A rental firm lends machines to people recovering at home from knee and hip operations. It needs a continuous passive motion machine that lies on a bed or couch and slowly bends and straightens one leg. Units pass from patient to patient, so settings get forced, straps get dirty and the machine is dragged through doorways. One carer must move it, set it to the leg and wipe it down. The patient must be able to stop it, and losing contact with the stop control must also stop it. A power cut must not drop the leg.

This is a middle-priced product: cost matters, but repairs between hires cost the firm more. The maker is a small metalworking and assembly shop. It can pay for one small hard tool but not a large mould, and its welding is done by hand.

| Need | Target or limit |
|---|---|
| Volume | 1,000 a year |
| Leg carried | 13.5 kg |
| Patient's push on the sole | 300 N |
| Knee motion, any leg in range | 0 to 120° |
| Thigh / calf setting | 310–370 / 300–360 mm |
| Knee width | up to 180 mm |
| Foot | three or more positions over 70° |
| One full bend, fastest | 40 s or less |
| Reversal when the knee resists | set from 10 to 40 N m |
| Stop after losing control contact | within 2 s |
| Finger gap, moving parts to housing | 25 mm (ISO 13854) |
| Length / width in use | 1,400 / 400 mm at most |
| Mass | 13 kg at most |
| Supply | the firm's medical adapter, 24 V, 60 W |
| Duty | 6 h a day, indoors |
| Cloth parts | off without tools, for washing |

**Design reasoning**

**One push that folds a leg**

The leg weighs 13.5 × 9.81 = 132 N. I put 83 N of that under the thigh, 38 N under the calf and 11 N at the foot. The patient may also push 300 N on the sole. If that push lands 90 mm ahead of the ankle, it twists the foot support with 27 N m.

I could put a gearmotor at the knee and another at the hip. The knee needs up to 40 N m, and the hip about 132 N × 0.3 m = 40 N m more. The knee motor and its cable would then ride on the leg, which spoils the mass and the cleaning. One linear drive in a low housing can do both jobs if the leg frame is a linkage: a thigh frame hinged low at the hip, a calf frame hinged to it at the knee, and a carriage that pushes the calf frame.

Pivoting the carriage at the ankle itself would need rails at ankle height beside the leg. Instead, two 180 mm arms, rigid with the calf frame, reach down to the carriage. Their shafts pass through slots in the housing's sides, so the top stays closed against spills. Rubber lips and brushes close the slots.

The carriage travels 520 mm. With the thigh at 335 mm and the calf at 305 mm, one setting sweeps the knee through about 85°. A sliding hip mount with 252 mm of travel places that sweep: pulled out for a straight leg, pushed in for a deep bend. A longer stroke would cover more at once, but it would lengthen the housing too.

**The drive must hold without power**

A belt is quick and cheap, but it can be driven backwards and would need a brake. A Tr16×4 screw behind a worm gearmotor locks itself. The motor gives 0.9 N m at 225 rpm. At 35% efficiency, 410 N on the carriage takes 410 × 0.004 / (2π × 0.35) = 0.75 N m, and the peak is 495 N. Speed is 225 / 60 × 4 = 15 mm/s. I estimate that lifting the leg takes 120 N.

The motor lies across the foot end. On the centreline its tail would reach 108 mm, past the side wall of a 207 mm housing, so the screw sits 17 mm to one side. A turned bell lines up motor and screw.

The carriage runs on four ball bushes and two hollow 16 × 10 mm hardened shafts, 116 mm apart. A push on the sole levers the knee up and the thigh frame holds it down, so the carriage is pressed down harder than the push itself. I allow 600 N at the middle of the 591 mm span: 600 × 591 / 4 / 2 = 44 N m per shaft, or 130 MPa, with about 2.3 mm of sag if the ends count as pinned. In the deepest bend it is nearer 800 N, but the carriage then stands close to its end block. There the push also loads the screw with about 530 N, which the screw holds but the motor can't overcome. A welded cross member lies under each end block, so the 1.5 mm tray doesn't carry the leg.

**Leg frame**

The side frames stand 250 mm apart, which leaves 209 mm between the screw heads at the knees. Each link is a 25 × 1.5 mm tube with a 19 × 2 mm tube sliding in it, clamped by a hand knob. The thigh sets from 280 to 420 mm and the calf from 270 to 410 mm, wider than asked.

The sole push in a deep bend is the hardest case for the calf rods. It has 270 mm of lever about the carriage pivot against the thigh frame's 113 mm, so the thigh frame pulls with 300 × 270 / 113 = 720 N. About 500 N of that lies across the calf, and 500 × 0.33 / 2 = 83 N m in each rod makes 200 MPa. 6061-T6 would stand that with little to spare, so the calf rods are chrome-plated 4130 steel tube, which yields at about 435 MPa and weighs 0.25 kg more. The thigh rods turn through 58° at a 30 mm radius, too tight for hard aluminium tube of this size, so they are stainless 304. Half the 720 N, 80 mm off the bend, brings each to about 70 MPa. The arms are 6 × 32 mm plate and see about 70 MPa in the same case.

Pulled fully out, the hip sits 265 mm beyond its sleeves. A load of 200 N there bends the 16 mm extension rods by about 3 mm, at 70 MPa. I accept that for the reach.

The foot bracket has three holes in each ear, at 0, 45 and 80°, for a sprung plunger on each side. If only one plunger is home, its 6 mm pin takes 27 / 0.016 = 1,690 N. That is a little over 200 MPa in bending, which a hardened pin stands, and 70 MPa on the 4 mm ear.

Each sling wraps round both link tubes and closes underneath with a 90 × 100 mm hook-and-loop lap. The leg pulls that lap in shear, never in peel.

**What a thousand a year pays for**

A moulded housing needs the large tool we can't afford. I form it from ABS sheet over one mould and rout the openings. This asks for 3° of draft, rounded edges and no undercuts. Base and link frames are sawn 6061 tube and turned sleeves, TIG-welded in jigs. Welding pulls bores out of line, so they are reamed afterwards. The tray, cradles and foot parts are 5052 sheet, and the carriage and end blocks are milled. The one hard tool goes to the knee, where four identical A380 castings per machine make 4,000 a year.

I buy the motor, screw, bearings, ball bushes, shafts, sensors, display, knobs, plungers, wheels and handset.

**Knowing where the leg is**

One rotary sensor at the hip and one at the arm pivot give the knee angle as their difference, whatever the set lengths. No cable rides on the leg frame. The hip sensor's coiled cord runs inside the far extension rod and base tube, and the arm sensor's flat lead rolls in a loop on the tray.

The controller turns a knee torque into a carriage force through the linkage's lever. That lever is about 0.14 m near a straight knee and 0.4 m in the deepest bend, so 20 N m is 140 N in one place and 50 N in the other. The highest setting takes 40 / 0.14 + 120 = 406 N near a straight knee, leg included, so the controller lets the drive push with up to 410 N. A limit of 300 N would end the settings there at about 25 N m. The handset repeats a run signal, and each one restarts a 1 s timer that holds the motor relay.

**Building and opening it**

The base is welded and the tray laid on. The drive is built as a unit, bolted through the tray to the cross members, and run bare. The cover follows, with eight screws. Then the extension rods and the wheel frame slide into the base. The stub shafts go through the slots into the carriage, the leg frame drops onto their tongues, and the slings are wrapped on last. To open the housing, the shop frees the leg frame and pulls the shafts first. That keeps the slots closed at their ends, but it is slower than I'd like for repairs between hires. It must be timed and put to the firm.

**Check against the brief**

- Leg of 13.5 kg: met on force, 120 N estimated against 410 N.
- Sole push of 300 N: missed in a deep bend, where each thigh knob must hold about 350 N by friction alone. Turned by hand with 0.5 N m, its M5 stud presses with about 0.5 / (0.2 × 0.005) = 500 N, and at a friction of 0.15 on two sides that holds only 150 N. The sums above hold for the rods and arms, but I haven't worked out the ankle hubs and the welds.
- Knee 0 to 120°: missed. Every leg length can be laid straight, but 120° is reached only at long settings, such as a 350 mm thigh with a 355 mm calf; 335 and 305 mm give 114°. One setting covers about 90° at most.
- Leg lengths and knee width: met, 280–420 and 270–410 mm, with 209 mm clear.
- Foot: met, three positions over 80°.
- Full bend: missed. A stroke takes 520 / 15 = 35 s at most, but sweeps only about 90°; 0 to 120° in one go hangs on step 4.
- Reversal at 10 to 40 N m: missed near a straight knee until the link rods are pinned. With the drive held to 410 N and 120 N spent on the leg, (410 − 120) × 0.14 leaves just over 40 N m there. But the leg frame then slopes at about 13° and takes 410 × cos 13° = 400 N along its rods, or 200 N at each knob, which holds 150 N. The knobs slip at 2 × 150 / cos 13° = 308 N on the carriage, and (308 − 120) × 0.14 ends the settings at about 26 N m. The hip mount's base knobs must also hold about 205 N each by friction, which I haven't worked out. The 120 N is an estimate, so this is to be tested; the motor has another 85 N in hand. The low end isn't shown: 10 N m in the deepest bend is 10 / 0.4 = 25 N, which the motor current must tell from friction in worm and screw. If it can't, the nut needs a force sensor.
- Loss of contact: 1 s by design, about 15 mm of travel; to be tested. So is the patient's stop key, which clears the same timer at once.
- Power cut: screw and worm hold the leg; to be tested with worn parts.
- Finger gap: missed beside the housing, where the arms pass its walls at 6 to 8 mm, and with the hip mount fully in, where the thigh rods pass its corners at about 11 mm. Under the cradle and foot plate the controller keeps the gap, backed by separate comparators. No mechanical guard does, so this needs the hardest testing.
- Size: met, about 1,220 mm long with the hip fully out and the knee bent, and 342 mm wide over the plunger rings.
- Mass: not shown until weighed. I budgeted 10.4 kg and the pieces add up to about 11.8 kg, over my budget and only 1.2 kg under the limit, and the changes below add to it.
- One carer: it tips onto two wheels; moving, setting and wiping it alone are still to be tried.
- Supply: met, 24 V and 60 W for a 35 W motor.
- Six hours a day: to be tested. An oil felt feeds the bronze nut, the likely wearing part.
- Washing: met. Slings, straps and foot pad come off by hook and loop.
- Volume suits the processes chosen. Cost: not costed; parts and hours must be priced before release.

**What I do next**

None of these changes is in the model that follows yet. All of them hold up its release.

1. Set the leg frame 19 mm further out on each side, for 6 + 19 = 25 mm beside the housing and 380 mm overall; the longer stub shafts must be of hardened stainless steel, with their 2 mm flanges sunk into the arms to keep that gap, and the hip end's base knobs moved, as the arms would pass them at about 6 mm. In the deepest bend each shaft takes √(800² + 530²) / 2 = 480 N, 42 mm out from its bush, which brings its 8 mm journal to about 400 MPa, and stainless 303 yields at about 240 MPa. Cut the housing's hip corners back by 25 − 11 = 14 mm.
2. Lock the thigh and calf rods with sprung pins in rows of holes. Lengths then go in steps.
3. Work out the pin holes, base knobs, ankle hubs and welds.
4. Ask the firm whether the shortest legs may stop at about 112°, and the full range take two hip settings. If not, the linkage needs a new layout.

design.py (build123d, millimetres) builds the pieces and their assembly, and ends with product, the parts list, where each made piece names the folder of its shop programs. Its other words: bodies: what moves as one, the first standing still; joins: how the copies of a body hold; joints: a tree, each at 0 in the pose drawn; loops: pins that close a linkage; couples: gears, screws, belts and cables; cables: drawn only; order: each copy with the way it comes from, and how far; show: about six seconds of the product at work; beside: lies by the product; bends: pressed aside as the other moves; carries: the load of its use; yearly: how many are made in a year; spec: the ratings, loads, sizes and flows of such a product; drives: what moves each axis; tools: tool points with their payload; unit: two parts of one bought reducer or screw. Part 1 of 3:

FILE: design.py
"""Continuous passive motion machine for knee and hip. X runs from hip to foot, the near side is -Y."""

from collections import namedtuple
from functools import cache
from math import acos, asin, cos, degrees, radians, sin, sqrt, tan

from build123d import *


SIDES = (-1, 1)
X, Y, Z = Vector(1, 0, 0), Vector(0, 1, 0), Vector(0, 0, 1)
UP = (Align.CENTER, Align.CENTER, Align.MIN)
PITCH = {2: 0.4, 3: 0.5, 4: 0.7, 5: 0.8, 6: 1, 8: 1.25, 12: 1.5}
LEAD_IN, GLUE_GAP = 0.5, 0.2

# Linkage
PIVOT = Vector(440, 0, 93)
HIP = Vector(-111, 0, 25)
SLOPE = 3
ARM_LENGTH, ARM_ANGLE = 180, 86
CALF_LENGTH, CALF_ANGLE, CALF_LIMITS = 305, -1, (270, 410)
THIGH_LENGTH, THIGH_ANGLE, THIGH_LIMITS = 335, 28, (280, 420)
KNEE_STOPS, THIGH_LIMIT_ANGLES = (-2, 122), (10, 100)  # the stops lie 2 beyond the knee's working range
FOOT_ANGLE, FOOT_HOLES = 44, (0, 45, 80)  # the second hole sets the sole square to the calf
STROKE = (-358, 162)
EXTENSION = (-160, 92)  # pulled out, it lets the longest links straighten
FRAME_Y = 125  # plane of each side frame

# Cover
COVER_L, COVER_W, SIDE_L, WALL, DRAFT = 810, 207, 792, 2.5, 3
RIM_Z, RIM_TOP, RIM_STEP, RAMP, CORNER_R, EDGE_R = 31, 50, 2, 30, 15, 6
SKYLINE = [(-10, 97), (548, 129), (645, 184), (820, 115)]
RAMP_R, HUMP_R, DISH, DISH_W = 20, 28, 8, 190
NOSE_R, POD_START, POD_TOP, POD_SLOPE, POD_EDGE = 77, 652, Vector(670, 0, 174), -6.5, 4
SLOT_ENDS, SLOT_W = (-360, 165), 13
PAD_X, PAD_RISE, PAD_OVER = (67, 617), 1, 12
LABEL_X, LABEL, LABEL_DEPTH, DIMPLE_D = 440, (84, 56), 1, 16
WINDOW_X, WINDOW, WINDOW_R = 54, (66, 104), 2.5
PANEL_T, PANEL_LAP, PANEL_R, GLASS_PLAY = 0.5, 5, 8, 0.2
COVER_SCREW_X, COVER_SCREW_Z = (95, 301, 479, 685), 41
JACK_Z = 99
SWITCH_Y, SWITCH_Z, SWITCH_D = 68, 84, 20
LIP_T, LIP_W, LIP_GAP, BRUSH_T = 1, 19.6, 11.5, 1

# Base
BASE_Y, BASE_Z, BASE_D, BASE_WALL, ACCESS_D = 122, 20, 32, 1.2, 9
SLEEVE_D, SLEEVE_L, SLEEVE_SOCKET, SLEEVE_X = 40, 86, 18, (80, 708)
KNOB_AT, KNOB_ANGLE = 25, 45
ROD_D, ROD_OFFSET, ROD_FLAT, ROD_FLAT_L, ROD_NOSE, ROD_TAIL = 16, (3, 5), 6.5, 24, 9, 8
TUBE_WALL, TUBE_NOSE, CORD_D, CORD_HOLE, CORD_Y, COIL_R = 4, 20, 2, 8, 76, 4  # the hip sensor's cord runs inside the far side of the base
CROSS, CROSS_WALL, CROSS_R, BOLT_Y = (25, 20), 2, 2.5, 58
TRAY_T, TRAY_FLANGE, TRAY_INSET, TRAY_BEND_X = 1.5, 14, 4, (16, 776)
VENT, VENT_X, VENT_Y = (24, 5), range(670, 770, 10), 75
STRUT_START, STRUT_KNEE, STRUT_ANGLE, STRUT_REACH, STRUT_R = 722, 803, 40, 68, 24
AXLE_D, WHEEL_D, WHEEL_W, WHEEL_BORE = 18, 56, 20, 10

# Drive, measured along the guides from the arm pivot as drawn
GUIDE_D, GUIDE_BORE, GUIDE_Y, BUSH_D, BUSH_L = 16, 10, 58, 24, 30
SCREW_D, SCREW_LEAD, SCREW_Y = 16, 4, -17
CARRIAGE_L, CARRIAGE_W, CARRIAGE_H, BRIDGE_L, BARREL_W, EAR_L, CARRIAGE_R = 62, 170, 30, 28, 30, 32, 5.5
NUT_D, NUT_L, NUT_FLANGE, NUT_FLANGE_T, NUT_HOLES, FELT_D, FELT_T = 22, 20, 40, 5, 32, 22.6, 5
OVERRUN, BUFFER_D, BUFFER_BORE, BUFFER_T = 4.5, 28, 15.6, 4
BLOCK_W, BLOCK_HALF, LEG_W, HIP_BLOCK_T, FOOT_BLOCK_T = 142, 18, 14, 12, 20
NOTCH_Y, NOTCH_W, NOTCH_Z = 22, 34, 3
# Each striker is set to trip its switch at the stroke's end. The buffers touch 0.5 later and give 0.4 at the drive's peak; the lever has 1.2 of overtravel.
LIMIT_HOLES, LIMIT_T, LIMIT_FREE, LIMIT_TRIP, STRIKER_Y = 9.5, 6.4, 12, 8.8, 26
BEARING_D, BEARING_BORE, BEARING_W, SHOULDER_D = 26, 10, 8, 22
COUPLING_D, COUPLING_L, COUPLING_SCREWS = 25, 30, (6, 24)
SHAFT_D, SHAFT_L, SHAFT_FLAT = 8, 18, 3
GEARBOX, GEARBOX_BACK, MOTOR_D, MOTOR_L, ENCODER_L, MOTOR_HOLES, MOTOR_PILOT = (56, 40, 36), 22, 38, 64, 10, 28, 28
BRACKET_D, BRACKET_L, BRACKET_FLOOR, SPIGOT_L, SPIGOT_PLAY = 48, 43, 4, 2, 0.03
STUB_D, STUB_JOURNAL, STUB_PLAY, STUB_FLAT, STUB_FLANGE, STUB_BUSH = 10, 8, 0.2, 4.2, (20, 3), (9.5, 15)
TONGUE, TONGUE_H, GROOVE_DEPTH = (18, 10), 2, 2.2

# Sensors
POT_D, POT_T, POT_LUG_R, POT_LUG_W, POT_LUG_T, ARM_LUG_ANGLE = 22, 7, 15.5, 7, 3.5, -45
DRIVER_R, DRIVER_D, DRIVER_L, LEAD_HOLE = 8.5, 2, 7.5, 5  # two pins, by which the hip eye turns its sensor
MARK_S, MARK_Y, MARK_POST, MARK, MARK_T, MARK_HOLES, MAGNET_D, MAGNET_T = -30, 12, 30, (28, 13), 6, 20, 10, 4  # in every setting the carriage can reach the mark or the hip end's limit switch

# Leg frame
LINK_D, LINK_WALL, LINK_REACH, INNER_D, INNER_WALL, INNER_GAP = 25, 1.5, 208, 19, 2, 36.5
COLLAR_D, COLLAR_L, COLLAR_SEAT, COLLAR_KNOB, COLLAR_KNOB_ANGLE, COLLAR_THREAD = 30, 36, 13, 16, 35, 5
RING_D, RING_L, RING_FLOOR, SLIP, PRESS = 21.7, 12, 3.5, 0.1, 0.05
CRADLE_T, CRADLE_ANGLE = 4, 43  # one arc for thigh and calf
THIGH_BEND, THIGH_BEND_R = 281, 30
EYE_Y, EYE_D, EYE_NECK, EYE_SHOULDER, EYE_SPIGOT, EYE_BORE, EYE_W = 94, 24, 14, 19, 24, 12, 22
HIP_BAR_D, JOURNAL_D, HIP_SPACER_D = 20, 10, 26
KNEE_D, KNEE_H, KNEE_FACE, KNEE_FLOOR, KNEE_WALL, KNEE_DRAFT = 58, 16.5, 0.5, 5, 3, 2
SOCKET_D, SOCKET_END, SOCKET_FLOOR, SOCKET_NECK = 32, 52, 32, [(24, 12.5), (30, 16)]
SOCKET_SCREWS, DOG_D, DOG_L = (38, 47), 2.5, 1.25  # from below
KNEE_BOSS_D, KNEE_BOSS_H, KNEE_BORE, KNEE_PIN_D, KNEE_PIN_HEAD, KNEE_PIN_SLOT = 19, 8, 12, 10, (17, 3), (2, 1.2)
STOP_R, STOP_ANGLE, STOP_D, STOP_BOSS, STOP_PLAY = 19, 60, 6, 12, 0.4
CAP_D, CAP_T, CAP_HOLES = 57, 1.5, 42
ARM_Y, ARM_T, ARM_W, ARM_HEAD, BRACE_AT, BRACE_D = 107, 6, 32, 51, 80, 12
HUB_D, HUB_T, HUB_FLOOR, HUB_RECESS, PLUNGER_R = 52, 24, 7, (18, 1.5), 16
PLUNGER_THREAD, PLUNGER_L, PLUNGER_PIN, PLUNGER_STROKE, INDEX_PLAY = 12, 31, 6, 6, 0.2
ANKLE_JOURNAL, ANKLE_FLANGE, ANKLE_SPIGOT, ANKLE_SEAT = (14, 5.9), (20, 2), 11, 8
HUB_BORE, HUB_PIN_R, HUB_SCREW_ANGLE = 8.2, 18, 35
STIRRUP_T, STIRRUP_W, STIRRUP_R, STIRRUP_DEPTH, STIRRUP_GAP = 4, 58, 32, 77, 1.7
SOLE_X, SOLE_W, SOLE_T, SOLE_TOE, SOLE_HEEL, SOLE_PAD_T, SOLE_HOLES = (-42, 152), 96, 4, 40, 10, 5, (32, 56)
STRAP_SLOT_X, STRAP_SLOT_W, SLOT_WEB, LUG_BLEND, PAD_TAPE = (26, 74), 10, 7, 4, (170, 50)

# Cuffs
CLOTH_T, CLOTH_GAP, FLAP_L, FLAP_R = 4, 0.6, 16, 10
SLING_W, SLING_DEPTH, SLING_AT = 105, 46, {"thigh": -161, "calf": 64}
SLING_UPPER, SLING_LOWER, SLING_LAP, HOOK_W, HOOK_T = (60, 45), (80, 35), 90, 100, 1  # radius and angle of each run
STRAPS = {"thigh": (82, 76, 47, 7), "calf": (83, 54, 35, 7), "foot": (80, 51, 6, 24)}  # width, arch, corner, side
STRAP_AT = {"thigh": -157, "calf": 82, "foot": 26}
BINDING_W, BINDING_T, TAPE_W, FOOT_TAPE_INSET = 7, 1.5, 50, 12
FOOT_STRAP_EDGES = (4, 14), (33, 22)  # heel and toe edge: start, lean

# Boards
BOARD_T, STANDOFF_L = 1.6, 8
MAIN_X, MAIN, MAIN_HOLES = 738, (92, 120), (82, 110)
MAIN_PLUGS = {
    "supply": (38, 36), "motor": (15, 50), "encoder": (37, 14), "display": (37, -7), "hip limit": (37, -27), "foot limit": (37, -42),
    "arm angle": (-30, 54), "hip angle": (-16, 54), "mark": (-40, 12),
}
RECEIVER_AT = (11, -52)
DISPLAY, DISPLAY_HOLES, DISPLAY_PLUG = (92, 88), (82, 64), (28, 0)
LCD, LCD_T, RAIL_SIZE = (70, 108), 10, (10, 80)


def way(angle):
    """The direction that rises by angle from +X."""
    return Vector(cos(radians(angle)), 0, sin(radians(angle)))


def polar(r, angle):
    return r * cos(radians(angle)), r * sin(radians(angle))


def frame(origin, angle):
    return Plane(origin, x_dir=way(angle), z_dir=way(angle + 90))


def at(origin, z=Z, x=None):
    return Plane(origin, x_dir=x, z_dir=z).location


def across(x, y, z, side):
    """A place on one side of the machine, with its Z outward."""
    return at((x, side * y, z), side * Y, X)


def corners(w, h):
    return [(i * w / 2, j * h / 2) for i in SIDES for j in SIDES]


# Places that follow from the sizes
ANKLE = PIVOT + way(ARM_ANGLE) * ARM_LENGTH
KNEE = ANKLE - way(CALF_ANGLE) * CALF_LENGTH
RAIL, POD = frame(PIVOT, SLOPE), frame(POD_TOP, POD_SLOPE)
THIGH, CALF = frame(KNEE, THIGH_ANGLE), frame(KNEE, CALF_ANGLE)
ARM, FOOT = frame(ANKLE, ARM_ANGLE), frame(ANKLE, FOOT_ANGLE)
LEAN = tan(radians(DRAFT))
NOSE_X = COVER_L - NOSE_R
TRAY_Z = BASE_Z + CROSS[1] / 2
FLOOR_Z = TRAY_Z + TRAY_T
BASE_L = SLEEVE_X[1] - SLEEVE_X[0] + 2 * SLEEVE_SOCKET
ROD_Y = BASE_Y - ROD_OFFSET[0]
ROD_STOP = SLEEVE_X[0] - SLEEVE_SOCKET + 3.5 - EXTENSION[0] - HIP.X
ACCESS_LEAN = degrees(asin(2 * ROD_OFFSET[0] / BASE_D))
HIP_BLOCK_S = STROKE[0] - CARRIAGE_L / 2 - OVERRUN
FOOT_BLOCK_S = STROKE[1] + CARRIAGE_L / 2 + OVERRUN
LIMIT_BACK = LIMIT_TRIP - OVERRUN
STRIKER_Z = NOTCH_Z + LIMIT_T / 2
BRACKET_S = FOOT_BLOCK_S + FOOT_BLOCK_T
BEARING_S = BRACKET_S - SPIGOT_L
COUPLING_S = BEARING_S + 9
MOTOR_S = BRACKET_S + BRACKET_L
GUIDE_L = BRACKET_S - HIP_BLOCK_S + HIP_BLOCK_T
SENSOR_Y = (CARRIAGE_W + POT_T) / 2
STUB_Y = CARRIAGE_W / 2 + 1 - STUB_BUSH[0]
LINK_L = LINK_REACH - COLLAR_L + COLLAR_SEAT - SOCKET_FLOOR
THIGH_INNER = INNER_GAP + THIGH_LENGTH - THIGH_LIMITS[0]
CALF_INNER = INNER_GAP + CALF_LENGTH - CALF_LIMITS[0]
CALF_ROD_L = CALF_LENGTH - HUB_FLOOR - CALF_INNER
WHEEL = Vector(STRUT_KNEE, 0, BASE_Z) + way(STRUT_ANGLE) * STRUT_REACH
STIRRUP_Y = ARM_Y - STIRRUP_GAP


def on_rail(s, y=0, z=0):
    return RAIL.from_local_coords((s, y, z))


def foot_of(s):
    """How far below the guides a plane square to them meets the tray, and the X of that line."""
    drop = (on_rail(s).Z - FLOOR_Z) / cos(radians(SLOPE))
    return drop, on_rail(s, 0, -drop).X


def thigh_leg(side):
    """From the hip eye's centre up to the corner of the bent thigh rod."""
    return THIGH.from_local_coords((-THIGH_BEND, side * FRAME_Y, 0)) - (HIP + Y * side * EYE_Y)


HIP_BLOCK_X, FOOT_BLOCK_X = foot_of(HIP_BLOCK_S - HIP_BLOCK_T / 2)[1], foot_of(FOOT_BLOCK_S + FOOT_BLOCK_T / 2)[1]
MARK_X = on_rail(MARK_S, 0, -CARRIAGE_H / 2).X
BEND_ANGLE = degrees(acos(thigh_leg(1).normalized().dot(way(THIGH_ANGLE))))
EYE_LEAN = 90 - degrees(acos(thigh_leg(1).normalized().Y))

# ---------------------------------------------------------------- features

Bore = namedtuple("Bore", "at along d depth kind mouth", defaults=("drill", 0))  # kind: drill, ream, tap or tap through


def cut_bores(bores):
    """Holes in the part being built. A blind thread has its core hole three pitches deeper."""
    for bore in bores:
        with Locations(at(bore.at, bore.along)):
            Cylinder(bore.d / 2, bore.depth, align=UP, mode=Mode.SUBTRACT)
            if bore.kind == "tap":
                Cylinder((bore.d - PITCH[bore.d]) / 2, bore.depth + 3 * PITCH[bore.d], align=UP, mode=Mode.SUBTRACT)
            if bore.mouth:
                Cone(bore.mouth / 2, bore.d / 2, (bore.mouth - bore.d) / 2, align=UP, mode=Mode.SUBTRACT)


def outline(points, plane=Plane.XZ):
    with BuildSketch(plane) as sketch:
        with BuildLine():
            Polyline(*points, close=True)
        make_face()
    return sketch.sketch


def barrel(d, z0, z1, mode=Mode.ADD):
    with Locations((0, 0, z0)):
        Cylinder(d / 2, z1 - z0, align=UP, mode=mode)


def end_edges(part):
    levels = part.edges().filter_by(GeomType.CIRCLE).group_by(Axis.Z)
    return levels[0] + levels[-1]


def walk(start, heading, moves, aside=0):
    """Corner points and arcs' middles of a strip's line. A move is a length, or (radius, angle) to the left."""
    here, steps = Vector(start), []
    for move in moves:
        left = lambda angle: Vector(polar(1, angle + 90))
        if isinstance(move, tuple):
            radius = move[0] if move[1] > 0 else -move[0]
            centre = here + left(heading) * radius
            steps.append([centre - left(heading + move[1] * k / 2) * (radius - aside) for k in range(3)])
            heading += move[1]
            here = centre - left(heading) * radius
        else:
            there = here + Vector(polar(move, heading))
            steps.append([here + left(heading) * aside, there + left(heading) * aside])
            here = there
    return steps


def trace(steps):
    for step in steps:
        points = [(point.X, point.Y) for point in step]
        Line(*points) if len(points) == 2 else ThreePointArc(*points)


def strip(plane, start, heading, moves, thickness):
    """The section of bent sheet, from its middle line."""
    faces = [walk(start, heading, moves, side * thickness / 2) for side in SIDES]
    with BuildSketch(plane) as sketch:
        with BuildLine():
            trace(faces[0] + faces[1] + [[faces[0][end][end], faces[1][end][end]] for end in (0, -1)])
        make_face()
    return sketch.sketch


def both_ways(half_flat, moves, z):
    """Start, heading and moves of a strip that has the same moves on both sides of a level middle."""
    end = walk((half_flat, z), 0, moves)[-1][-1]
    turned = sum(move[1] for move in moves if isinstance(move, tuple))
    return (-end.X, end.Y), -turned, [*moves[::-1], 2 * half_flat, *moves]


def make_tube(d, wall, length):
    with BuildPart() as tube:
        with BuildSketch():
            Circle(d / 2)
            Circle(d / 2 - wall, mode=Mode.SUBTRACT)
        extrude(amount=length)
    return tube.part


def make_ring(outside, bore, thickness):
    return make_tube(outside, (outside - bore) / 2, thickness)


def bent_rod(d, wall, moves):
    """A rod or tube that starts along +X and bends toward +Z."""
    with BuildPart() as rod:
        with BuildLine(Plane.XZ) as path:
            trace(walk((0, 0), 0, moves))
        with BuildSketch(Plane.YZ):
            Circle(d / 2)
            if wall:
                Circle(d / 2 - wall, mode=Mode.SUBTRACT)
        sweep(path=Wire(path.line.edges()))
    return rod.part


def end_taps(length, size, depth):
    return [Bore((0, 0, side * length / 2), -side * Z, size, depth, "tap") for side in SIDES]


def tapped_bar(d, length, size, depth):
    with BuildPart() as bar:
        Cylinder(d / 2, length)
        chamfer(end_edges(bar), LEAD_IN)
        cut_bores(end_taps(length, size, depth))
    return bar.part


# ---------------------------------------------------------------- cover


def drafted(inset, top, pod):
    """The housing's main block or its round-nosed pod, rising from below the rim with the draft."""
    grow = LEAN - inset
    with BuildPart() as block:
        with BuildSketch(Plane.XY.offset(RIM_Z - 1)):
            if pod:
                with BuildLine():
                    trace(walk((POD_START, -NOSE_R - grow), 0, [NOSE_X - POD_START, (NOSE_R + grow, 180), NOSE_X - POD_START]))
                    Line((POD_START, NOSE_R + grow), (POD_START, -NOSE_R - grow))
                make_face()
            else:
                with Locations((SIDE_L / 2, 0)):
                    RectangleRounded(SIDE_L + 2 * grow, COVER_W + 2 * grow, CORNER_R + grow)
        extrude(amount=top - RIM_Z + 1, taper=DRAFT)
    return block.part


def top_rim(part):
    tops = [edge for face in part.faces() if face.normal_at().Z > 0.5 for edge in face.edges()]
    return [edge for edge in tops if sum(edge.is_same(other) for other in tops) == 1]


def slope_plane(start, end):
    along = Vector(end[0] - start[0], 0, end[1] - start[1]).normalized()
    return Plane((start[0], 0, start[1]), x_dir=along, z_dir=along.cross(Y))


DECK, RISE, FALL = (slope_plane(*ends) for ends in zip(SKYLINE, SKYLINE[1:]))
DISH_R = DISH_W**2 / 8 / DISH + DISH / 2


@cache
def cover_body(inset):
    """All that lies more than inset inside the cover's outer face. The ramp to the hump is dished."""
    height = SKYLINE[2][1] + 2
    with BuildPart() as air:
        with Locations(at(RISE.from_local_coords((0, 0, DISH_R - DISH)), RISE.x_dir, RISE.z_dir)):
            Cylinder(DISH_R + inset, 2 * COVER_L)
        split(bisect_by=DECK.offset(-inset))
    with BuildPart() as deck:
        add(drafted(inset + RIM_STEP, height, False))
        split(bisect_by=FALL.offset(-inset), keep=Keep.BOTTOM)
        add(air.part, mode=Mode.SUBTRACT)
        for (x, z), radius in ((SKYLINE[1], RAMP_R + inset), (SKYLINE[2], HUMP_R - inset)):
            fillet(deck.edges().sort_by_distance((x, 0, z))[0], radius)
        fillet(top_rim(deck), EDGE_R - inset)
    with BuildPart() as pod:
        add(drafted(inset + RIM_STEP, height, True))
        split(bisect_by=POD.offset(-inset), keep=Keep.BOTTOM)
        fillet(top_rim(pod), POD_EDGE - inset)
    creep = inset * tan(radians(RAMP / 2))  # how far a ramp moves along the wall on the inner face
    with BuildPart() as rim:
        for nose in (False, True):
            skirt = drafted(inset, RIM_TOP - RIM_STEP - creep, nose)
            add(skirt)
            extrude(skirt.faces().sort_by(Axis.Z)[-1], 3 * RIM_STEP, taper=RAMP)
    with BuildPart() as slot_pads:
        ends = PAD_X[0] + creep, PAD_X[1] - creep
        tops = [(x, PIVOT.Z - RIM_Z + (x - PIVOT.X) * tan(radians(SLOPE)) + PAD_OVER - creep) for x in ends]
        wall = Plane((0, RIM_STEP - COVER_W / 2, RIM_Z), x_dir=X, z_dir=Z * LEAN - Y)
        with BuildSketch(wall.offset(-inset - 0.2)) as pad:
            Polygon((ends[0], 8), (ends[1], 8), tops[1], tops[0], align=None)
            fillet(pad.vertices().sort_by(Axis.Y)[-2:], PAD_OVER - creep)
        extrude(amount=PAD_RISE + 0.2, taper=90 - RAMP)
        mirror(about=Plane.XZ)
    label = DECK.shift_origin(DECK.from_local_coords((LABEL_X - SKYLINE[0][0], 0, 0)))
    with BuildPart() as body:
        add([deck.part, pod.part, rim.part, slot_pads.part])
        with BuildSketch(label.offset(-inset - LABEL_DEPTH)):
            RectangleRounded(LABEL[0] + 2 * creep, LABEL[1] + 2 * creep, 2 + creep)
        extrude(amount=2 * LABEL_DEPTH, taper=RAMP - 90, mode=Mode.SUBTRACT)
        with BuildSketch(label.offset(-inset - 2 * LABEL_DEPTH)):
            Circle(DIMPLE_D / 2 - 2 + creep)
        extrude(amount=2 * LABEL_DEPTH, taper=RAMP - 90, mode=Mode.SUBTRACT)
    return body.part


def wall_point(x, y, z, out):
    """From a point on the outline at the rim's lower edge, the place on the drafted wall at height z, and its normal."""
    step = RIM_STEP if z > RIM_TOP else 0
    return Vector(x, y, z) - out * (step + (z - RIM_Z) * LEAN), (out + Z * LEAN).normalized()


COVER_SCREWS = [wall_point(x, side * COVER_W / 2, COVER_SCREW_Z, side * Y) for side in SIDES for x in COVER_SCREW_X]
JACK, SWITCH = wall_point(COVER_L, 0, JACK_Z, X), wall_point(SIDE_L, SWITCH_Y, SWITCH_Z, X)
COVER_BORES = [Bore(p + n, -n, d, WALL + 2.5) for (p, n), d in [*((s, 5.5) for s in COVER_SCREWS), (JACK, 8.2), (SWITCH, SWITCH_D + 0.2)]]
SLOT_MIDDLE, SLOT_L = on_rail(sum(SLOT_ENDS) / 2), SLOT_ENDS[1] - SLOT_ENDS[0]


def make_cover():
    with BuildPart() as cover:
        add(cover_body(0))
        add(cover_body(WALL), mode=Mode.SUBTRACT)
        split(bisect_by=Plane.XY.offset(RIM_Z))
        with BuildSketch(Plane(SLOT_MIDDLE, x_dir=way(SLOPE), z_dir=Y)):
            SlotCenterToCenter(SLOT_L, SLOT_W)
        extrude(amount=COVER_W, both=True, mode=Mode.SUBTRACT)
        with BuildSketch(POD):
            with Locations((WINDOW_X, 0)):
                RectangleRounded(*WINDOW, WINDOW_R)
        extrude(amount=WALL + 1, both=True, mode=Mode.SUBTRACT)
        cut_bores(COVER_BORES)
    return cover.part


def lip_place(side):
    point, normal = wall_point(SLOT_MIDDLE.X, side * (COVER_W / 2 + PAD_RISE), SLOT_MIDDLE.Z, side * Y)
    along = way(SLOPE) - side * Y * sin(radians(SLOPE)) * LEAN
    return at(point - side * Y * WALL / cos(radians(DRAFT)), -normal, along)


def make_slot_lip():
    with BuildPart() as lip:
        with BuildSketch():
            SlotCenterToCenter(SLOT_L, LIP_W)
            SlotCenterToCenter(SLOT_L, LIP_GAP, mode=Mode.SUBTRACT)
        extrude(amount=LIP_T)
    return lip.part


PANEL, GLASS = ([side + 2 * more for side in WINDOW] for more in (PANEL_LAP, -GLASS_PLAY))


def make_panel():
    """A clear self-adhesive foil over the LCD's glass and the cover round it, which seals the window."""
    return make_box(PANEL, PANEL_T, PANEL_R)


RAIL_BORES = [Bore((0, side * DISPLAY_HOLES[1] / 2, 0), Z, 2.3, LCD_T) for side in SIDES]


def make_display_rail():
    with BuildPart() as rail:
        with BuildSketch():
            RectangleRounded(*RAIL_SIZE, 2)
        extrude(amount=LCD_T)
        cut_bores(RAIL_BORES)
    return rail.part


def make_board(size, holes):
    with BuildPart() as board:
        with BuildSketch():
            RectangleRounded(*size, 3)
            with Locations(*corners(*holes)):
                Circle(1.6, mode=Mode.SUBTRACT)
        extrude(amount=BOARD_T)
    return board.part


def make_main_board():
    return make_board(MAIN, MAIN_HOLES)


def make_display_board():
    return make_board(DISPLAY, DISPLAY_HOLES)


# ---------------------------------------------------------------- base


ACCESS_BORE = Bore((BASE_D / 2, 0, HIP.X + ROD_STOP - SLEEVE_X[0] + SLEEVE_SOCKET), -X, ACCESS_D, BASE_D / 4)


CORD_WAY = Vector(polar(1, ACCESS_LEAN - 90))
CORD_BORE = Bore(CORD_WAY * BASE_D / 2 + Z * (FOOT_BLOCK_X - SLEEVE_X[0] + SLEEVE_SOCKET), -CORD_WAY, CORD_HOLE, BASE_D / 4)


def make_base_tube():
    """The extension rod's stop screw goes in and out through the hole underneath."""
    with BuildPart() as tube:
        add(make_tube(BASE_D, BASE_WALL, BASE_L))
        cut_bores([ACCESS_BORE])
    return tube.part


def make_base_tube_far():
    """The hip sensor's coiled cord lies in it, and leaves into the cross member."""
    with BuildPart() as tube:
        add(make_base_tube())
        cut_bores([CORD_BORE])
    return tube.part


CROSS_BORES = [Bore((0, side * BOLT_Y, up * CROSS[1] / 2), -up * Z, d, CROSS_WALL) for side in SIDES for up, d in ((1, 5.5), (-1, 11))]  # the bolts' heads lie inside
CROSS_CORD_BORE = Bore((0, CORD_Y, CROSS[1] / 2), -Z, CORD_HOLE + 2, CROSS_WALL)


def cross_half(cope):
    return round(BASE_Y - sqrt(cope**2 - CROSS[1] ** 2) / 2, 1)


def coped_member(cope, *more):
    """One lies under each end block of the drive."""
    with BuildPart() as member:
        with BuildSketch(Plane.XZ):
            RectangleRounded(*CROSS, CROSS_R)
            RectangleRounded(CROSS[0] - 2 * CROSS_WALL, CROSS[1] - 2 * CROSS_WALL, CROSS_R - CROSS_WALL, mode=Mode.SUBTRACT)
        extrude(amount=cross_half(cope), both=True)
        with Locations(*[at((0, side * BASE_Y, 0), X) for side in SIDES]):
            Cylinder(cope / 2, CROSS[0], mode=Mode.SUBTRACT)
        cut_bores([*CROSS_BORES, *more])
    return member.part


def make_cross_member():
    return coped_member(BASE_D, CROSS_CORD_BORE)


def make_hip_cross_member():
    return coped_member(SLEEVE_D)


def sleeve_bores(side):
    """Rod bore and knob thread, cut in the welded base. Z runs from the tube's end outward, X is up; side 0 is the foot end's sleeve, bored in the middle."""
    rod = Vector(ROD_OFFSET[1], -side * ROD_OFFSET[0], 0) if side else Vector()
    knob = Vector(polar(1, (side or 1) * (90 - KNOB_ANGLE)))
    return [Bore(rod + Z * SLEEVE_L, -Z, ROD_D + 0.2, SLEEVE_L - SLEEVE_SOCKET, "ream", ROD_D + 1.2), Bore(rod + Z * KNOB_AT + knob * 21, -knob, 8, 18, "tap through")]


def make_sleeve(side):
    with BuildPart() as sleeve:
        barrel(SLEEVE_D, 0, SLEEVE_L)
        chamfer(end_edges(sleeve), 1)
        cut_bores([Bore((0, 0, 0), Z, BASE_D + GLUE_GAP, SLEEVE_SOCKET, mouth=BASE_D + GLUE_GAP + 1), *sleeve_bores(side)])
    return sleeve.part


def make_hip_sleeve_near():
    return make_sleeve(-1)


def make_hip_sleeve_far():
    return make_sleeve(1)


def make_foot_sleeve():
    return make_sleeve(0)


def flats(place, nose=ROD_NOSE):
    """Two flats on the end of a round rod, about the cross hole at place; the rod runs toward its +X."""
    length = ROD_FLAT_L - ROD_NOSE + nose + 2
    with Locations(place):
        with Locations(*[(ROD_FLAT_L - ROD_NOSE - length / 2, side * (ROD_FLAT + 2), 0) for side in SIDES]):
            Box(length, 4, ROD_D + 2, mode=Mode.SUBTRACT)


ROD_BORES = [Bore((0, -ROD_D / 2, 0), Y, 6.6, ROD_D), Bore((ROD_STOP, 0, -ROD_D / 2), Z, 4, 8, "tap")]
TUBE_BORES = [
    ROD_BORES[0],
    Bore((-POT_LUG_R, -ROD_D / 2, 0), Y, 3.2, ROD_D),
    Bore((DRIVER_R, -ROD_D / 2, 0), Y, LEAD_HOLE, ROD_D / 2),
    Bore((ROD_STOP, 0, -ROD_D / 2), Z, 4, TUBE_WALL + 1, "tap through"),
]


def make_extension_rod():
    with BuildPart() as rod:
        with BuildSketch(Plane.YZ.offset(-ROD_NOSE)):
            Circle(ROD_D / 2)
        extrude(amount=ROD_NOSE + ROD_STOP + ROD_TAIL)
        flats(Location())
        cut_bores(ROD_BORES)
    return rod.part


def make_extension_tube():
    """The far extension rod. Its nose carries the hip sensor, whose cord runs in its bore."""
    with BuildPart() as tube:
        with BuildSketch(Plane.YZ.offset(-TUBE_NOSE)):
            Circle(ROD_D / 2)
            Circle(ROD_D / 2 - TUBE_WALL, mode=Mode.SUBTRACT)
        extrude(amount=TUBE_NOSE + ROD_STOP + ROD_TAIL)
        flats(Location(), TUBE_NOSE)
        cut_bores(TUBE_BORES)
    return tube.part


HIP_BAR_L, JOURNAL_L, BAR_TAP = 2 * (ROD_Y - ROD_FLAT), EYE_W + POT_T + 0.8, 15  # the shoulders take the side load before the sensor can


def make_hip_bar():
    with BuildPart() as bar:
        Cylinder((JOURNAL_D - SLIP / 2) / 2, HIP_BAR_L)
        chamfer(end_edges(bar), LEAD_IN)
        Cylinder(HIP_BAR_D / 2, HIP_BAR_L - 2 * JOURNAL_L)
        chamfer(bar.edges().filter_by(GeomType.CIRCLE).group_by(SortBy.RADIUS)[-1], LEAD_IN)
        cut_bores(end_taps(HIP_BAR_L, 6, BAR_TAP))
    return bar.part


def bend_moves(first, radius, angle, second):
    """Straight, arc and straight, from the lengths to the corner."""
    tangent = radius * tan(radians(angle / 2))
    return [first - tangent, (radius, angle), second - tangent]


STRUT_MOVES = bend_moves(STRUT_KNEE - STRUT_START, STRUT_R, STRUT_ANGLE, STRUT_REACH + ROD_NOSE)
STRUT_EYE = WHEEL - Vector(STRUT_START, 0, BASE_Z)
STRUT_BORES = [Bore(STRUT_EYE - Y * ROD_D / 2, Y, 6.6, ROD_D)]


def make_wheel_strut():
    with BuildPart() as strut:
        add(bent_rod(ROD_D, 0, STRUT_MOVES))
        flats(frame(STRUT_EYE, STRUT_ANGLE + 180).location)
        cut_bores(STRUT_BORES)
    return strut.part


AXLE_L = 2 * (BASE_Y - ROD_FLAT)


def make_wheel_axle():
    return tapped_bar(AXLE_D, AXLE_L, 6, BAR_TAP)


# The tray's flanges lean in with the cover's rim, 0.1 inside it.
TRAY_R = 1.5 * TRAY_T
TRAY_HALF = COVER_W / 2 - (TRAY_Z + TRAY_T / 2 + TRAY_R - RIM_Z) * LEAN - (WALL + 0.1 + TRAY_T / 2 + TRAY_R) / cos(radians(DRAFT))
TRAY_MOVES = [(TRAY_R, 90 + DRAFT), TRAY_FLANGE]
STANDOFFS = [(MAIN_X + x, y) for x, y in corners(*MAIN_HOLES)]
CLIPS = [(x, 32) for x in (140, 300, 460, 600)]
MARK_CLIPS = [(x, MARK_Y) for x in (510, 600)]
FLAT_CLIPS = [(x, SENSOR_Y) for x in (360, 620)]
MARK_POSTS = [(MARK_X + side * MARK_HOLES / 2, MARK_Y) for side in SIDES]
TRAY_HOLES = [
    *((x, side * BOLT_Y, 5.5) for x in (HIP_BLOCK_X, FOOT_BLOCK_X) for side in SIDES),
    *((x, y, 4.2) for x, y in STANDOFFS + MARK_POSTS),
    (FOOT_BLOCK_X, CORD_Y, CORD_HOLE),
]
TRAY_NUT_BORES = [Bore(p - n * WALL, -n, 5.4, TRAY_T + 1) for p, n in COVER_SCREWS]


def tray_floor():
    with BuildSketch() as floor:
        with Locations((SIDE_L / 2, 0)):
            RectangleRounded(SIDE_L - 2 * TRAY_INSET, 2 * TRAY_HALF, CORNER_R - 5)
        with Locations((NOSE_X, 0)):
            Circle(NOSE_R - TRAY_INSET)
    return floor.sketch


def tray_vents():
    """They let out the buzzer's sound and the motor's heat, and are too narrow for a finger."""
    with BuildSketch() as vents:
        with Locations(*[(x, side * VENT_Y) for x in VENT_X for side in SIDES]):
            SlotOverall(*VENT, rotation=90)
    return vents.sketch


def make_tray():
    with BuildPart() as tray:
        extrude(Plane.XY.offset(TRAY_Z) * tray_floor(), TRAY_T)
        channel = strip(Plane.YZ.offset(TRAY_BEND_X[0]), *both_ways(TRAY_HALF, TRAY_MOVES, TRAY_Z + TRAY_T / 2), TRAY_T)
        extrude(channel, TRAY_BEND_X[1] - TRAY_BEND_X[0], dir=X)
        extrude(Plane.XY.offset(TRAY_Z) * tray_vents(), TRAY_T, mode=Mode.SUBTRACT)
        cut_bores([Bore((x, y, TRAY_Z), Z, d, TRAY_T) for x, y, d in TRAY_HOLES] + TRAY_NUT_BORES)
    return tray.part


# ---------------------------------------------------------------- drive


def carriage_plan():
    with BuildSketch() as plan:
        Rectangle(BRIDGE_L, 2 * GUIDE_Y)
        with GridLocations(0, CARRIAGE_W / 2 + GUIDE_Y, 1, 2):
            Rectangle(EAR_L, CARRIAGE_W / 2 - GUIDE_Y)
        with Locations((0, -GUIDE_Y), (0, GUIDE_Y)):
            Rectangle(CARRIAGE_L, BARREL_W)
        fillet([v for v in plan.vertices() if abs(v.X) < CARRIAGE_L / 2 - 1 and abs(v.Y) < CARRIAGE_W / 2 - 1], CARRIAGE_R)
    return plan.sketch


CARRIAGE_BORES = [
    *(Bore((CARRIAGE_L / 2, side * GUIDE_Y, 0), -X, BUSH_D, CARRIAGE_L, "ream", BUSH_D + 1) for side in SIDES),
    Bore((BRIDGE_L / 2, SCREW_Y, 0), -X, SCREW_D + 2, BRIDGE_L),
    Bore((BRIDGE_L / 2, SCREW_Y, 0), -X, NUT_D + 0.5, NUT_L + FELT_T, "drill", NUT_D + 1.5),
    *(Bore((BRIDGE_L / 2, SCREW_Y + side * NUT_HOLES / 2, 0), -X, 4, 10, "tap") for side in SIDES),
]
STUB_BORES = [Bore((0, side * CARRIAGE_W / 2, 0), -side * Y, STUB_JOURNAL + 2, STUB_BUSH[0], "ream", STUB_JOURNAL + 3) for side in SIDES]
SWITCH_GEAR_BORES = [
    *(Bore((sense * BRIDGE_L / 2, STRIKER_Y, STRIKER_Z), -sense * X, 4, 10, "tap") for sense in SIDES),
    Bore(way(ARM_LUG_ANGLE) * POT_LUG_R + Y * CARRIAGE_W / 2, -Y, 3, 8, "tap"),
]
MAGNET_BORE = Bore((0, MARK_Y, -CARRIAGE_H / 2), Z, MAGNET_D + SLIP, MAGNET_T)


def make_carriage():
    with BuildPart() as carriage:
        extrude(carriage_plan(), CARRIAGE_H / 2, both=True)
        cut_bores([*CARRIAGE_BORES, *STUB_BORES, *SWITCH_GEAR_BORES, MAGNET_BORE])
    return carriage.part


def block_face(drop):
    """An end block seen along the guides: a beam with a notch for the limit switch, on two legs."""
    with BuildSketch() as face:
        Rectangle(BLOCK_W, 2 * BLOCK_HALF)
        with Locations(*[(side * BOLT_Y, -drop / 2) for side in SIDES]):
            Rectangle(LEG_W, drop)
        with Locations((NOTCH_Y, NOTCH_Z + BLOCK_HALF)):
            Rectangle(NOTCH_W, 2 * BLOCK_HALF, mode=Mode.SUBTRACT)
        inside = [v for v in face.vertices() if abs(v.Y - NOTCH_Z) < 0.1 or abs(v.Y + BLOCK_HALF) < 0.1 and abs(v.X) < BLOCK_W / 2 - 1]
        fillet(inside, CARRIAGE_R)
    return face.sketch


def block_bores(foot):
    """Through the block, down from its top, and up into its legs. Its Z runs along the guides, its Y is up."""
    thick, s = (FOOT_BLOCK_T, FOOT_BLOCK_S) if foot else (HIP_BLOCK_T, HIP_BLOCK_S - HIP_BLOCK_T)
    through = [Bore((side * GUIDE_Y, 0, thick), -Z, GUIDE_D, thick, "ream", GUIDE_D + 1) for side in SIDES]
    through.append(Bore((SCREW_Y, 0, thick), -Z, BEARING_D, 2 * BEARING_W + SPIGOT_L if foot else thick, "ream", BEARING_D + 1))
    if foot:
        through.append(Bore((SCREW_Y, 0, thick), -Z, SHOULDER_D, thick))
        through += [Bore((SCREW_Y + x, y, thick), -Z, 4.5, thick) for x, y in corners(MOTOR_HOLES, MOTOR_HOLES)]
    top = [Bore((side * GUIDE_Y, BLOCK_HALF, thick / 2), -Y, 5, BLOCK_HALF - 4, "tap through") for side in SIDES]
    top += [Bore((NOTCH_Y + side * LIMIT_HOLES / 2, NOTCH_Z, LIMIT_BACK if foot else thick - LIMIT_BACK), -Y, 2, 7, "tap") for side in SIDES]
    plumb = Vector(0, cos(radians(SLOPE)), sin(radians(SLOPE)))
    legs = [Bore((side * BOLT_Y, -foot_of(s + thick / 2)[0], thick / 2), plumb, 5, 15, "tap") for side in SIDES]
    return thick, through, top, legs


def make_block(foot):
    thick, through, top, legs = block_bores(foot)
    with BuildPart() as block:
        extrude(block_face(1 - legs[0].at[1]), thick)
        split(bisect_by=Plane(legs[0].at, z_dir=legs[0].along))
        cut_bores(through + top + legs)
    return block.part


def make_hip_block():
    return make_block(False)


def make_foot_block():
    return make_block(True)


BRACKET_BORES = [
    *(Bore((x, y, BRACKET_L), -Z, 4.5, BRACKET_L) for x, y in corners(MOTOR_HOLES, MOTOR_HOLES)),
    *(Bore((0, BRACKET_D / 2, COUPLING_S - BRACKET_S + z), -Y, 6.5, BRACKET_D / 4) for z in COUPLING_SCREWS),
]


def make_motor_bracket():
    """A bell round the coupling. Its spigot centres it in the foot block's bearing seat and shuts the bearings in; its bore takes the motor's pilot."""
    with BuildPart() as bell:
        barrel(BRACKET_D, 0, BRACKET_L)
        chamfer(end_edges(bell), LEAD_IN)
        barrel(BEARING_D - SPIGOT_PLAY, -SPIGOT_L, 0)
        chamfer(bell.edges().sort_by(Axis.Z)[0], 0.3)
        barrel(SHOULDER_D, -SPIGOT_L, BRACKET_L, Mode.SUBTRACT)
        cut_bores([Bore((0, 0, BRACKET_L), -Z, MOTOR_PILOT, BRACKET_L - BRACKET_FLOOR, mouth=MOTOR_PILOT + 1), *BRACKET_BORES])
    return bell.part


def make_buffer():
    return make_ring(BUFFER_D, BUFFER_BORE, BUFFER_T)


def make_oil_felt():
    return make_ring(FELT_D, SCREW_D, FELT_T)


STUB_SHOULDER, STUB_FACE = STUB_BUSH[0] + STUB_PLAY, ARM_Y - STUB_Y
STUB_L, STUB_FLAT_END = STUB_FACE + TONGUE_H, STUB_SHOULDER + POT_T
STUB_TAP = Bore((0, 0, STUB_L), -Z, 6, 12, "tap")


def tongue():
    with BuildSketch() as shape:
        SlotOverall(*(size - SLIP / 2 for size in TONGUE))
    return shape.sketch


def make_stub_shaft():
    """Keyed to its drive arm by the tongue, it turns in the carriage's bush. The flat drives the arm sensor."""
    with BuildPart() as stub:
        barrel(STUB_D - 0.04, STUB_SHOULDER, STUB_FACE)
        chamfer(stub.edges().sort_by(Axis.Z)[0], 0.3)
        barrel(STUB_JOURNAL - 0.03, 0, STUB_SHOULDER)
        chamfer(stub.edges().sort_by(Axis.Z)[0], LEAD_IN)
        barrel(STUB_FLANGE[0], STUB_FACE - STUB_FLANGE[1], STUB_FACE)
        extrude(Plane.XY.offset(STUB_FACE) * tongue(), TONGUE_H)
        with Locations((STUB_FLAT + 1, 0, 0)):
            Box(2, STUB_D, STUB_FLAT_END, align=UP, mode=Mode.SUBTRACT)
        cut_bores([STUB_TAP])
    return stub.part


# ---------------------------------------------------------------- leg frame

EYE_AXIS = Vector(cos(radians(EYE_LEAN)), 0, sin(radians(EYE_LEAN)))
EYE_BORES = [Bore(EYE_AXIS * EYE_D / 2, -EYE_AXIS, EYE_BORE, EYE_D, "ream")]
DRIVER_BORES = [Bore(Y * side * DRIVER_R + EYE_AXIS * (EYE_W / 2 - 1), -EYE_AXIS, DRIVER_D + SLIP / 2, DRIVER_L - 0.5) for side in SIDES]
EYE_SPIGOT_D = INNER_D - 2 * INNER_WALL - GLUE_GAP
EYE_PIN_Z = EYE_SHOULDER + EYE_SPIGOT / 2


def eye_place(side):
    leg = thigh_leg(side).normalized()
    return at(HIP + Y * side * EYE_Y, leg, side * Y - leg * leg.dot(side * Y))


def eye_pin_way(side):
    """Outward along the pin that clocks the eye in the thigh rod: on the inside of the bend."""
    leg, axis = thigh_leg(side).normalized(), way(THIGH_ANGLE)
    return (axis - leg * axis.dot(leg)).normalized()


def eye_pin_bores():
    """One for the near rod and one for the far."""
    outs = [(eye_place(side).inverse() * Pos(eye_place(side).position + eye_pin_way(side))).position for side in SIDES]
    return [Bore(out * EYE_SPIGOT_D / 2 + Z * EYE_PIN_Z, -out, 4, 4.5) for out in outs]


def make_hip_eye():
    with BuildPart() as eye:
        Sphere(EYE_D / 2)
        barrel(EYE_NECK, 0, EYE_SHOULDER)
        barrel(INNER_D, EYE_SHOULDER - 2, EYE_SHOULDER)
        barrel(EYE_SPIGOT_D, EYE_SHOULDER, EYE_SHOULDER + EYE_SPIGOT)
        chamfer(eye.edges().filter_by(GeomType.CIRCLE).sort_by(Axis.Z)[-1], LEAD_IN)
        cut_bores(EYE_BORES + eye_pin_bores() + DRIVER_BORES)
    return eye.part


THIGH_ROD_MOVES = bend_moves(THIGH_BEND - THIGH_INNER, THIGH_BEND_R, BEND_ANGLE, thigh_leg(1).length - EYE_SHOULDER)


def thigh_rod_bores():
    end, inward = walk((0, 0), 0, THIGH_ROD_MOVES)[-1][-1], way(BEND_ANGLE + 90)
    return [Bore(Vector(end.X, 0, end.Y) - way(BEND_ANGLE) * EYE_SPIGOT / 2 + inward * INNER_D / 2, -inward, 4, INNER_D / 2)]


def make_thigh_rod():
    with BuildPart() as rod:
        add(bent_rod(INNER_D, INNER_WALL, THIGH_ROD_MOVES))
        cut_bores(thigh_rod_bores())
    return rod.part


def thigh_rod_place(side):
    axis, down = -way(THIGH_ANGLE), -thigh_leg(side)
    return at(THIGH.from_local_coords((-THIGH_INNER, side * FRAME_Y, 0)), down - axis * down.dot(axis), axis)


LINK_BORES = [Bore((LINK_D / 2, 0, x - SOCKET_FLOOR), -X, DOG_D + SLIP, LINK_D / 4) for x in SOCKET_SCREWS]


def make_link_tube():
    """Its holes are drilled in the welded frame, and clock the knee half."""
    with BuildPart() as tube:
        add(make_tube(LINK_D, LINK_WALL, LINK_L))
        cut_bores(LINK_BORES)
    return tube.part


CALF_ROD_BORES = [Bore((INNER_D / 2, 0, CALF_ROD_L + HUB_FLOOR - PLUNGER_R), -X, 4, INNER_D / 2)]


def make_calf_rod():
    with BuildPart() as rod:
        add(make_tube(INNER_D, INNER_WALL, CALF_ROD_L))
        cut_bores(CALF_ROD_BORES)
    return rod.part


RING_BORE = Bore((0, 0, -RING_FLOOR), Z, 5.5, RING_FLOOR, "drill", 11.3)


def make_guide_ring():
    """A cap on the inner rod's end. It slides in the link tube and stops on the collar."""
    with BuildPart() as ring:
        barrel(RING_D, -RING_FLOOR, RING_L - RING_FLOOR)
        chamfer(end_edges(ring), 0.3)
        cut_bores([Bore((0, 0, RING_L - RING_FLOOR), -Z, INNER_D + SLIP, RING_L - RING_FLOOR, mouth=INNER_D + SLIP + 0.6), RING_BORE])
    return ring.part


COLLAR_BORES = [Bore((COLLAR_D / 2, 0, COLLAR_L - COLLAR_KNOB), -X, COLLAR_THREAD, COLLAR_D / 2 - 4, "tap through")]
COLLAR_GUIDE = INNER_D + 0.2  # reamed in the welded frame


def make_collar():
    with BuildPart() as collar:
        barrel(COLLAR_D, 0, COLLAR_L)
        chamfer(end_edges(collar), LEAD_IN)
        cut_bores([Bore((0, 0, 0), Z, LINK_D + GLUE_GAP, COLLAR_SEAT, mouth=LINK_D + GLUE_GAP + 1), Bore((0, 0, COLLAR_L), -Z, COLLAR_GUIDE, COLLAR_L, mouth=COLLAR_GUIDE + 1)])
        cut_bores(COLLAR_BORES)
    return collar.part


CRADLE_END = Vector(FRAME_Y, 0) - Vector(polar(COLLAR_D / 2, CRADLE_ANGLE))
CRADLE_R = CRADLE_END.X / sin(radians(CRADLE_ANGLE))
CRADLE_W = COLLAR_L - 2 * LEAD_IN


def make_cradle():
    with BuildPart() as cradle:
        extrude(strip(Plane.YZ, (-CRADLE_END.X, CRADLE_END.Y), -CRADLE_ANGLE, [(CRADLE_R, 2 * CRADLE_ANGLE)], CRADLE_T), CRADLE_W / 2, both=True)
    return cradle.part


KNEE_BORES = [
    Bore((0, 0, KNEE_BOSS_H), -Z, KNEE_BORE, KNEE_BOSS_H, "ream", KNEE_BORE + 0.8),
    Bore((*polar(STOP_R, STOP_ANGLE), KNEE_H), -Z, STOP_D, KNEE_H),
    *(Bore((side * CAP_HOLES / 2, 0, KNEE_H), -Z, 3, 7.5, "tap") for side in SIDES),
]

SOCKET_BORE = Bore((SOCKET_END, 0, 0), -X, LINK_D + SLIP, SOCKET_END - SOCKET_FLOOR, "ream", LINK_D + SLIP + 1)
SOCKET_TAPS = [Bore((x, -SOCKET_D / 2, 0), Y, 4, SOCKET_D / 4, "tap through") for x in SOCKET_SCREWS]


def knee_slot():
    """The other half's stop pin runs in it, from a straight leg to the deepest bend."""
    with BuildPart() as slot:
        with BuildSketch(Plane.XY.offset(KNEE_FACE)):
            with BuildLine():
                stop_arc = CenterArc((0, 0), STOP_R, 180 - STOP_ANGLE + KNEE_STOPS[0], KNEE_STOPS[1] - KNEE_STOPS[0])
            SlotArc(stop_arc, STOP_D + STOP_PLAY + 0.2)
        extrude(amount=KNEE_FLOOR - 0.2, taper=KNEE_DRAFT)
    return slot.part


@cache
def knee_casting():
    """One half of a knee as it leaves the die, without its cored holes: a cup with a tube socket. Two of them face each other."""
    lean, height, slot = tan(radians(KNEE_DRAFT)), KNEE_H - KNEE_FACE, knee_slot()
    with BuildPart() as room:
        with BuildSketch(Plane.XY.offset(KNEE_FLOOR)):
            Circle(KNEE_D / 2 - KNEE_WALL - 0.5)
            with Locations(*[(side * (CAP_HOLES / 2 + 5), 0) for side in SIDES]):
                SlotCenterToCenter(10, 8, mode=Mode.SUBTRACT)
            with Locations(polar(STOP_R + 5, STOP_ANGLE)):
                SlotCenterToCenter(10, STOP_BOSS, rotation=STOP_ANGLE, mode=Mode.SUBTRACT)
        extrude(amount=height, taper=-KNEE_DRAFT)
        with Locations((0, 0, KNEE_FLOOR)):
            Cone(KNEE_BOSS_D / 2, KNEE_BOSS_D / 2 - 0.3, KNEE_BOSS_H - KNEE_FLOOR, align=UP, mode=Mode.SUBTRACT)
        fillet(room.faces().sort_by(Axis.Z)[0].edges(), 0.8)
    with BuildPart() as half:
        revolve(outline([(SOCKET_NECK[0][0], 0), *SOCKET_NECK, (SOCKET_END, SOCKET_D / 2), (SOCKET_END, 0)], Plane.XY), Axis.X)
        with Locations((0, 0, KNEE_FACE - 2 * height)):
            Cone(KNEE_D / 2 + 0.5 + 2 * height * lean, KNEE_D / 2 + 0.5, 2 * height, align=UP, mode=Mode.SUBTRACT)
        with Locations((0, 0, KNEE_FACE)):
            Cone(KNEE_D / 2, KNEE_D / 2 - height * lean, height, align=UP)
        add(room.part, mode=Mode.SUBTRACT)
        add(slot, mode=Mode.SUBTRACT)
    return half.part


def make_knee_half():
    with BuildPart() as half:
        add(knee_casting())
        cut_bores([*KNEE_BORES, SOCKET_BORE, *SOCKET_TAPS])
    return half.part


def make_knee_cap():
    with BuildPart() as cap:
        with BuildSketch():
            Circle(CAP_D / 2)
            with GridLocations(CAP_HOLES, 0, 2, 1):
                Circle(1.7, mode=Mode.SUBTRACT)
        extrude(amount=CAP_T)
    return cap.part


KNEE_FLANGE = KNEE_BOSS_H + 1
KNEE_PIN_L = 2 * KNEE_FLANGE + 0.2
KNEE_PIN_BORE = Bore((0, 0, -KNEE_PIN_L), Z, 5, 11, "tap")


def make_knee_pin():
    with BuildPart() as pin:
        barrel(KNEE_PIN_HEAD[0], 0, KNEE_PIN_HEAD[1])
        barrel(KNEE_PIN_D - 0.04, -KNEE_PIN_L, 0)
        chamfer(end_edges(pin), 0.4)
        cut_bores([KNEE_PIN_BORE])
        with Locations((0, 0, KNEE_PIN_HEAD[1])):
            Box(KNEE_PIN_HEAD[0], KNEE_PIN_SLOT[0], 2 * KNEE_PIN_SLOT[1], mode=Mode.SUBTRACT)
    return pin.part


ARM_SCREWS = [polar(HUB_PIN_R, 180 + side * HUB_SCREW_ANGLE) for side in SIDES]


def hub_bores(side):
    """From the face that lies on the arm, in a jig that locates on the bush's seat, and the socket for the calf rod. X runs up the arm, Z outward."""
    knee = Vector(polar(1, -side * (180 + CALF_ANGLE - ARM_ANGLE)))
    face = [
        Bore((PLUNGER_R, 0, 0), Z, PLUNGER_THREAD, HUB_T, "tap through"),
        Bore((-HUB_PIN_R, 0, 0), Z, 4, 9),
        *(Bore((x, y, 0), Z, 5, 12, "tap") for x, y in ARM_SCREWS),
        Bore(knee * PLUNGER_R, Z, 4, 8),
    ]
    return face, Bore(knee * HUB_D / 2 + Z * HUB_T / 2, -knee, INNER_D - PRESS, HUB_D / 2 - HUB_FLOOR, "ream", INNER_D + 1)


def make_ankle_hub(side):
    face, socket = hub_bores(side)
    with BuildPart() as hub:
        barrel(HUB_D, 0, HUB_T)
        chamfer(end_edges(hub), 1)
        cut_bores([Bore((0, 0, 0), Z, HUB_BORE, HUB_T), Bore((0, 0, 0), Z, ANKLE_SPIGOT, ANKLE_SEAT, mouth=ANKLE_SPIGOT + 2 * LEAD_IN), Bore((0, 0, HUB_T), -Z, *HUB_RECESS), *face, socket])
    return hub.part


def make_ankle_hub_near():
    return make_ankle_hub(-1)


def make_ankle_hub_far():
    return make_ankle_hub(1)


ARM_BORES = [
    Bore((-ARM_LENGTH, 0, 0), Z, 6.6, ARM_T),
    Bore((-BRACE_AT, 0, 0), Z, 5.5, ARM_T),
    Bore((-HUB_PIN_R, 0, 0), Z, 4, ARM_T),
    Bore((0, 0, 0), Z, ANKLE_SPIGOT + 0.5, ARM_T),
    Bore((PLUNGER_R, 0, 0), Z, PLUNGER_THREAD + 0.5, ARM_T),
    *(Bore((x, y, 0), Z, 5.5, ARM_T, "drill", 11.3) for x, y in ARM_SCREWS),
]


def arm_blank():
    with BuildSketch() as blank:
        with Locations((-ARM_LENGTH / 2, 0)):
            SlotCenterToCenter(ARM_LENGTH, ARM_W)
        Circle(ARM_HEAD / 2)
    return blank.sketch


GROOVE_X = (-ARM_LENGTH - ARM_W, -ARM_LENGTH + (TONGUE[0] - TONGUE[1]) / 2)


def make_drive_arm():
    """The groove in its inner face is open at the tip, and sits down on the stub shaft's tongue."""
    with BuildPart() as arm:
        extrude(arm_blank(), ARM_T)
        with BuildSketch():
            with Locations((sum(GROOVE_X) / 2, 0)):
                SlotCenterToCenter(GROOVE_X[1] - GROOVE_X[0], TONGUE[1])
        extrude(amount=GROOVE_DEPTH, mode=Mode.SUBTRACT)
        cut_bores(ARM_BORES)
    return arm.part


ANKLE_SPIGOT_D, ANKLE_SPIGOT_L = ANKLE_SPIGOT - 0.02, ARM_T + ANKLE_SEAT - 1
ANKLE_BUSH_L = ANKLE_JOURNAL[1] + ANKLE_FLANGE[1]


def make_ankle_bush():
    """The foot bracket's pivot. Its spigot centres it in the hub that carries the plunger; the bolt only clamps its shoulder on the arm."""
    with BuildPart() as bush:
        barrel(ANKLE_FLANGE[0], -ANKLE_BUSH_L, -ANKLE_JOURNAL[1])
        barrel(ANKLE_JOURNAL[0] - 0.04, -ANKLE_JOURNAL[1], 0)
        barrel(ANKLE_SPIGOT_D, 0, ANKLE_SPIGOT_L)
        chamfer(end_edges(bush), 0.3)
        barrel(HUB_BORE, -ANKLE_BUSH_L, ANKLE_SPIGOT_L, Mode.SUBTRACT)
    return bush.part


def make_brace():
    return tapped_bar(BRACE_D, 2 * ARM_Y, 5, 12)


STIRRUP_BEND = STIRRUP_R + STIRRUP_T / 2
STIRRUP_HALF = STIRRUP_Y - STIRRUP_T - STIRRUP_R
STIRRUP_SIDE = STIRRUP_DEPTH - STIRRUP_T - STIRRUP_R
SOLE_Z = STIRRUP_T - STIRRUP_DEPTH


def ear_bores(side):
    """Pivot and the plunger's holes, drilled in line after bending. One pin alone bears the sole's 27 N m, at 200 MPa in bending and 70 on the hole."""
    holes = [(Vector(), ANKLE_JOURNAL[0], "ream"), *((way(ARM_ANGLE - FOOT_ANGLE - turn) * PLUNGER_R, PLUNGER_PIN + INDEX_PLAY, "drill") for turn in FOOT_HOLES)]
    return [Bore(centre + Y * side * STIRRUP_Y, -side * Y, d, STIRRUP_T, kind) for centre, d, kind in holes]


def ear_slot():
    """The stop pin runs in it."""
    with BuildSketch() as slot:
        with BuildLine():
            swing = CenterArc((0, 0), HUB_PIN_R, ARM_ANGLE - FOOT_ANGLE + 180, -FOOT_HOLES[-1])
        SlotArc(swing, 4 + STOP_PLAY + 0.2)
    return slot.sketch


def make_foot_bracket():
    with BuildPart() as bracket:
        extrude(strip(Plane.YZ, *both_ways(STIRRUP_HALF, [(STIRRUP_BEND, 90), STIRRUP_SIDE], SOLE_Z - STIRRUP_T / 2), STIRRUP_T), STIRRUP_W / 2, both=True)
        with Locations(*[across(0, STIRRUP_Y - STIRRUP_T, 0, side) for side in SIDES]):
            Cylinder(STIRRUP_W / 2, STIRRUP_T, align=UP)
        extrude(Plane.XZ * ear_slot(), ARM_Y, both=True, mode=Mode.SUBTRACT)
        cut_bores([Bore((x, y, SOLE_Z), -Z, 4.5, STIRRUP_T) for x, y in corners(*SOLE_HOLES)] + ear_bores(-1) + ear_bores(1))
    return bracket.part
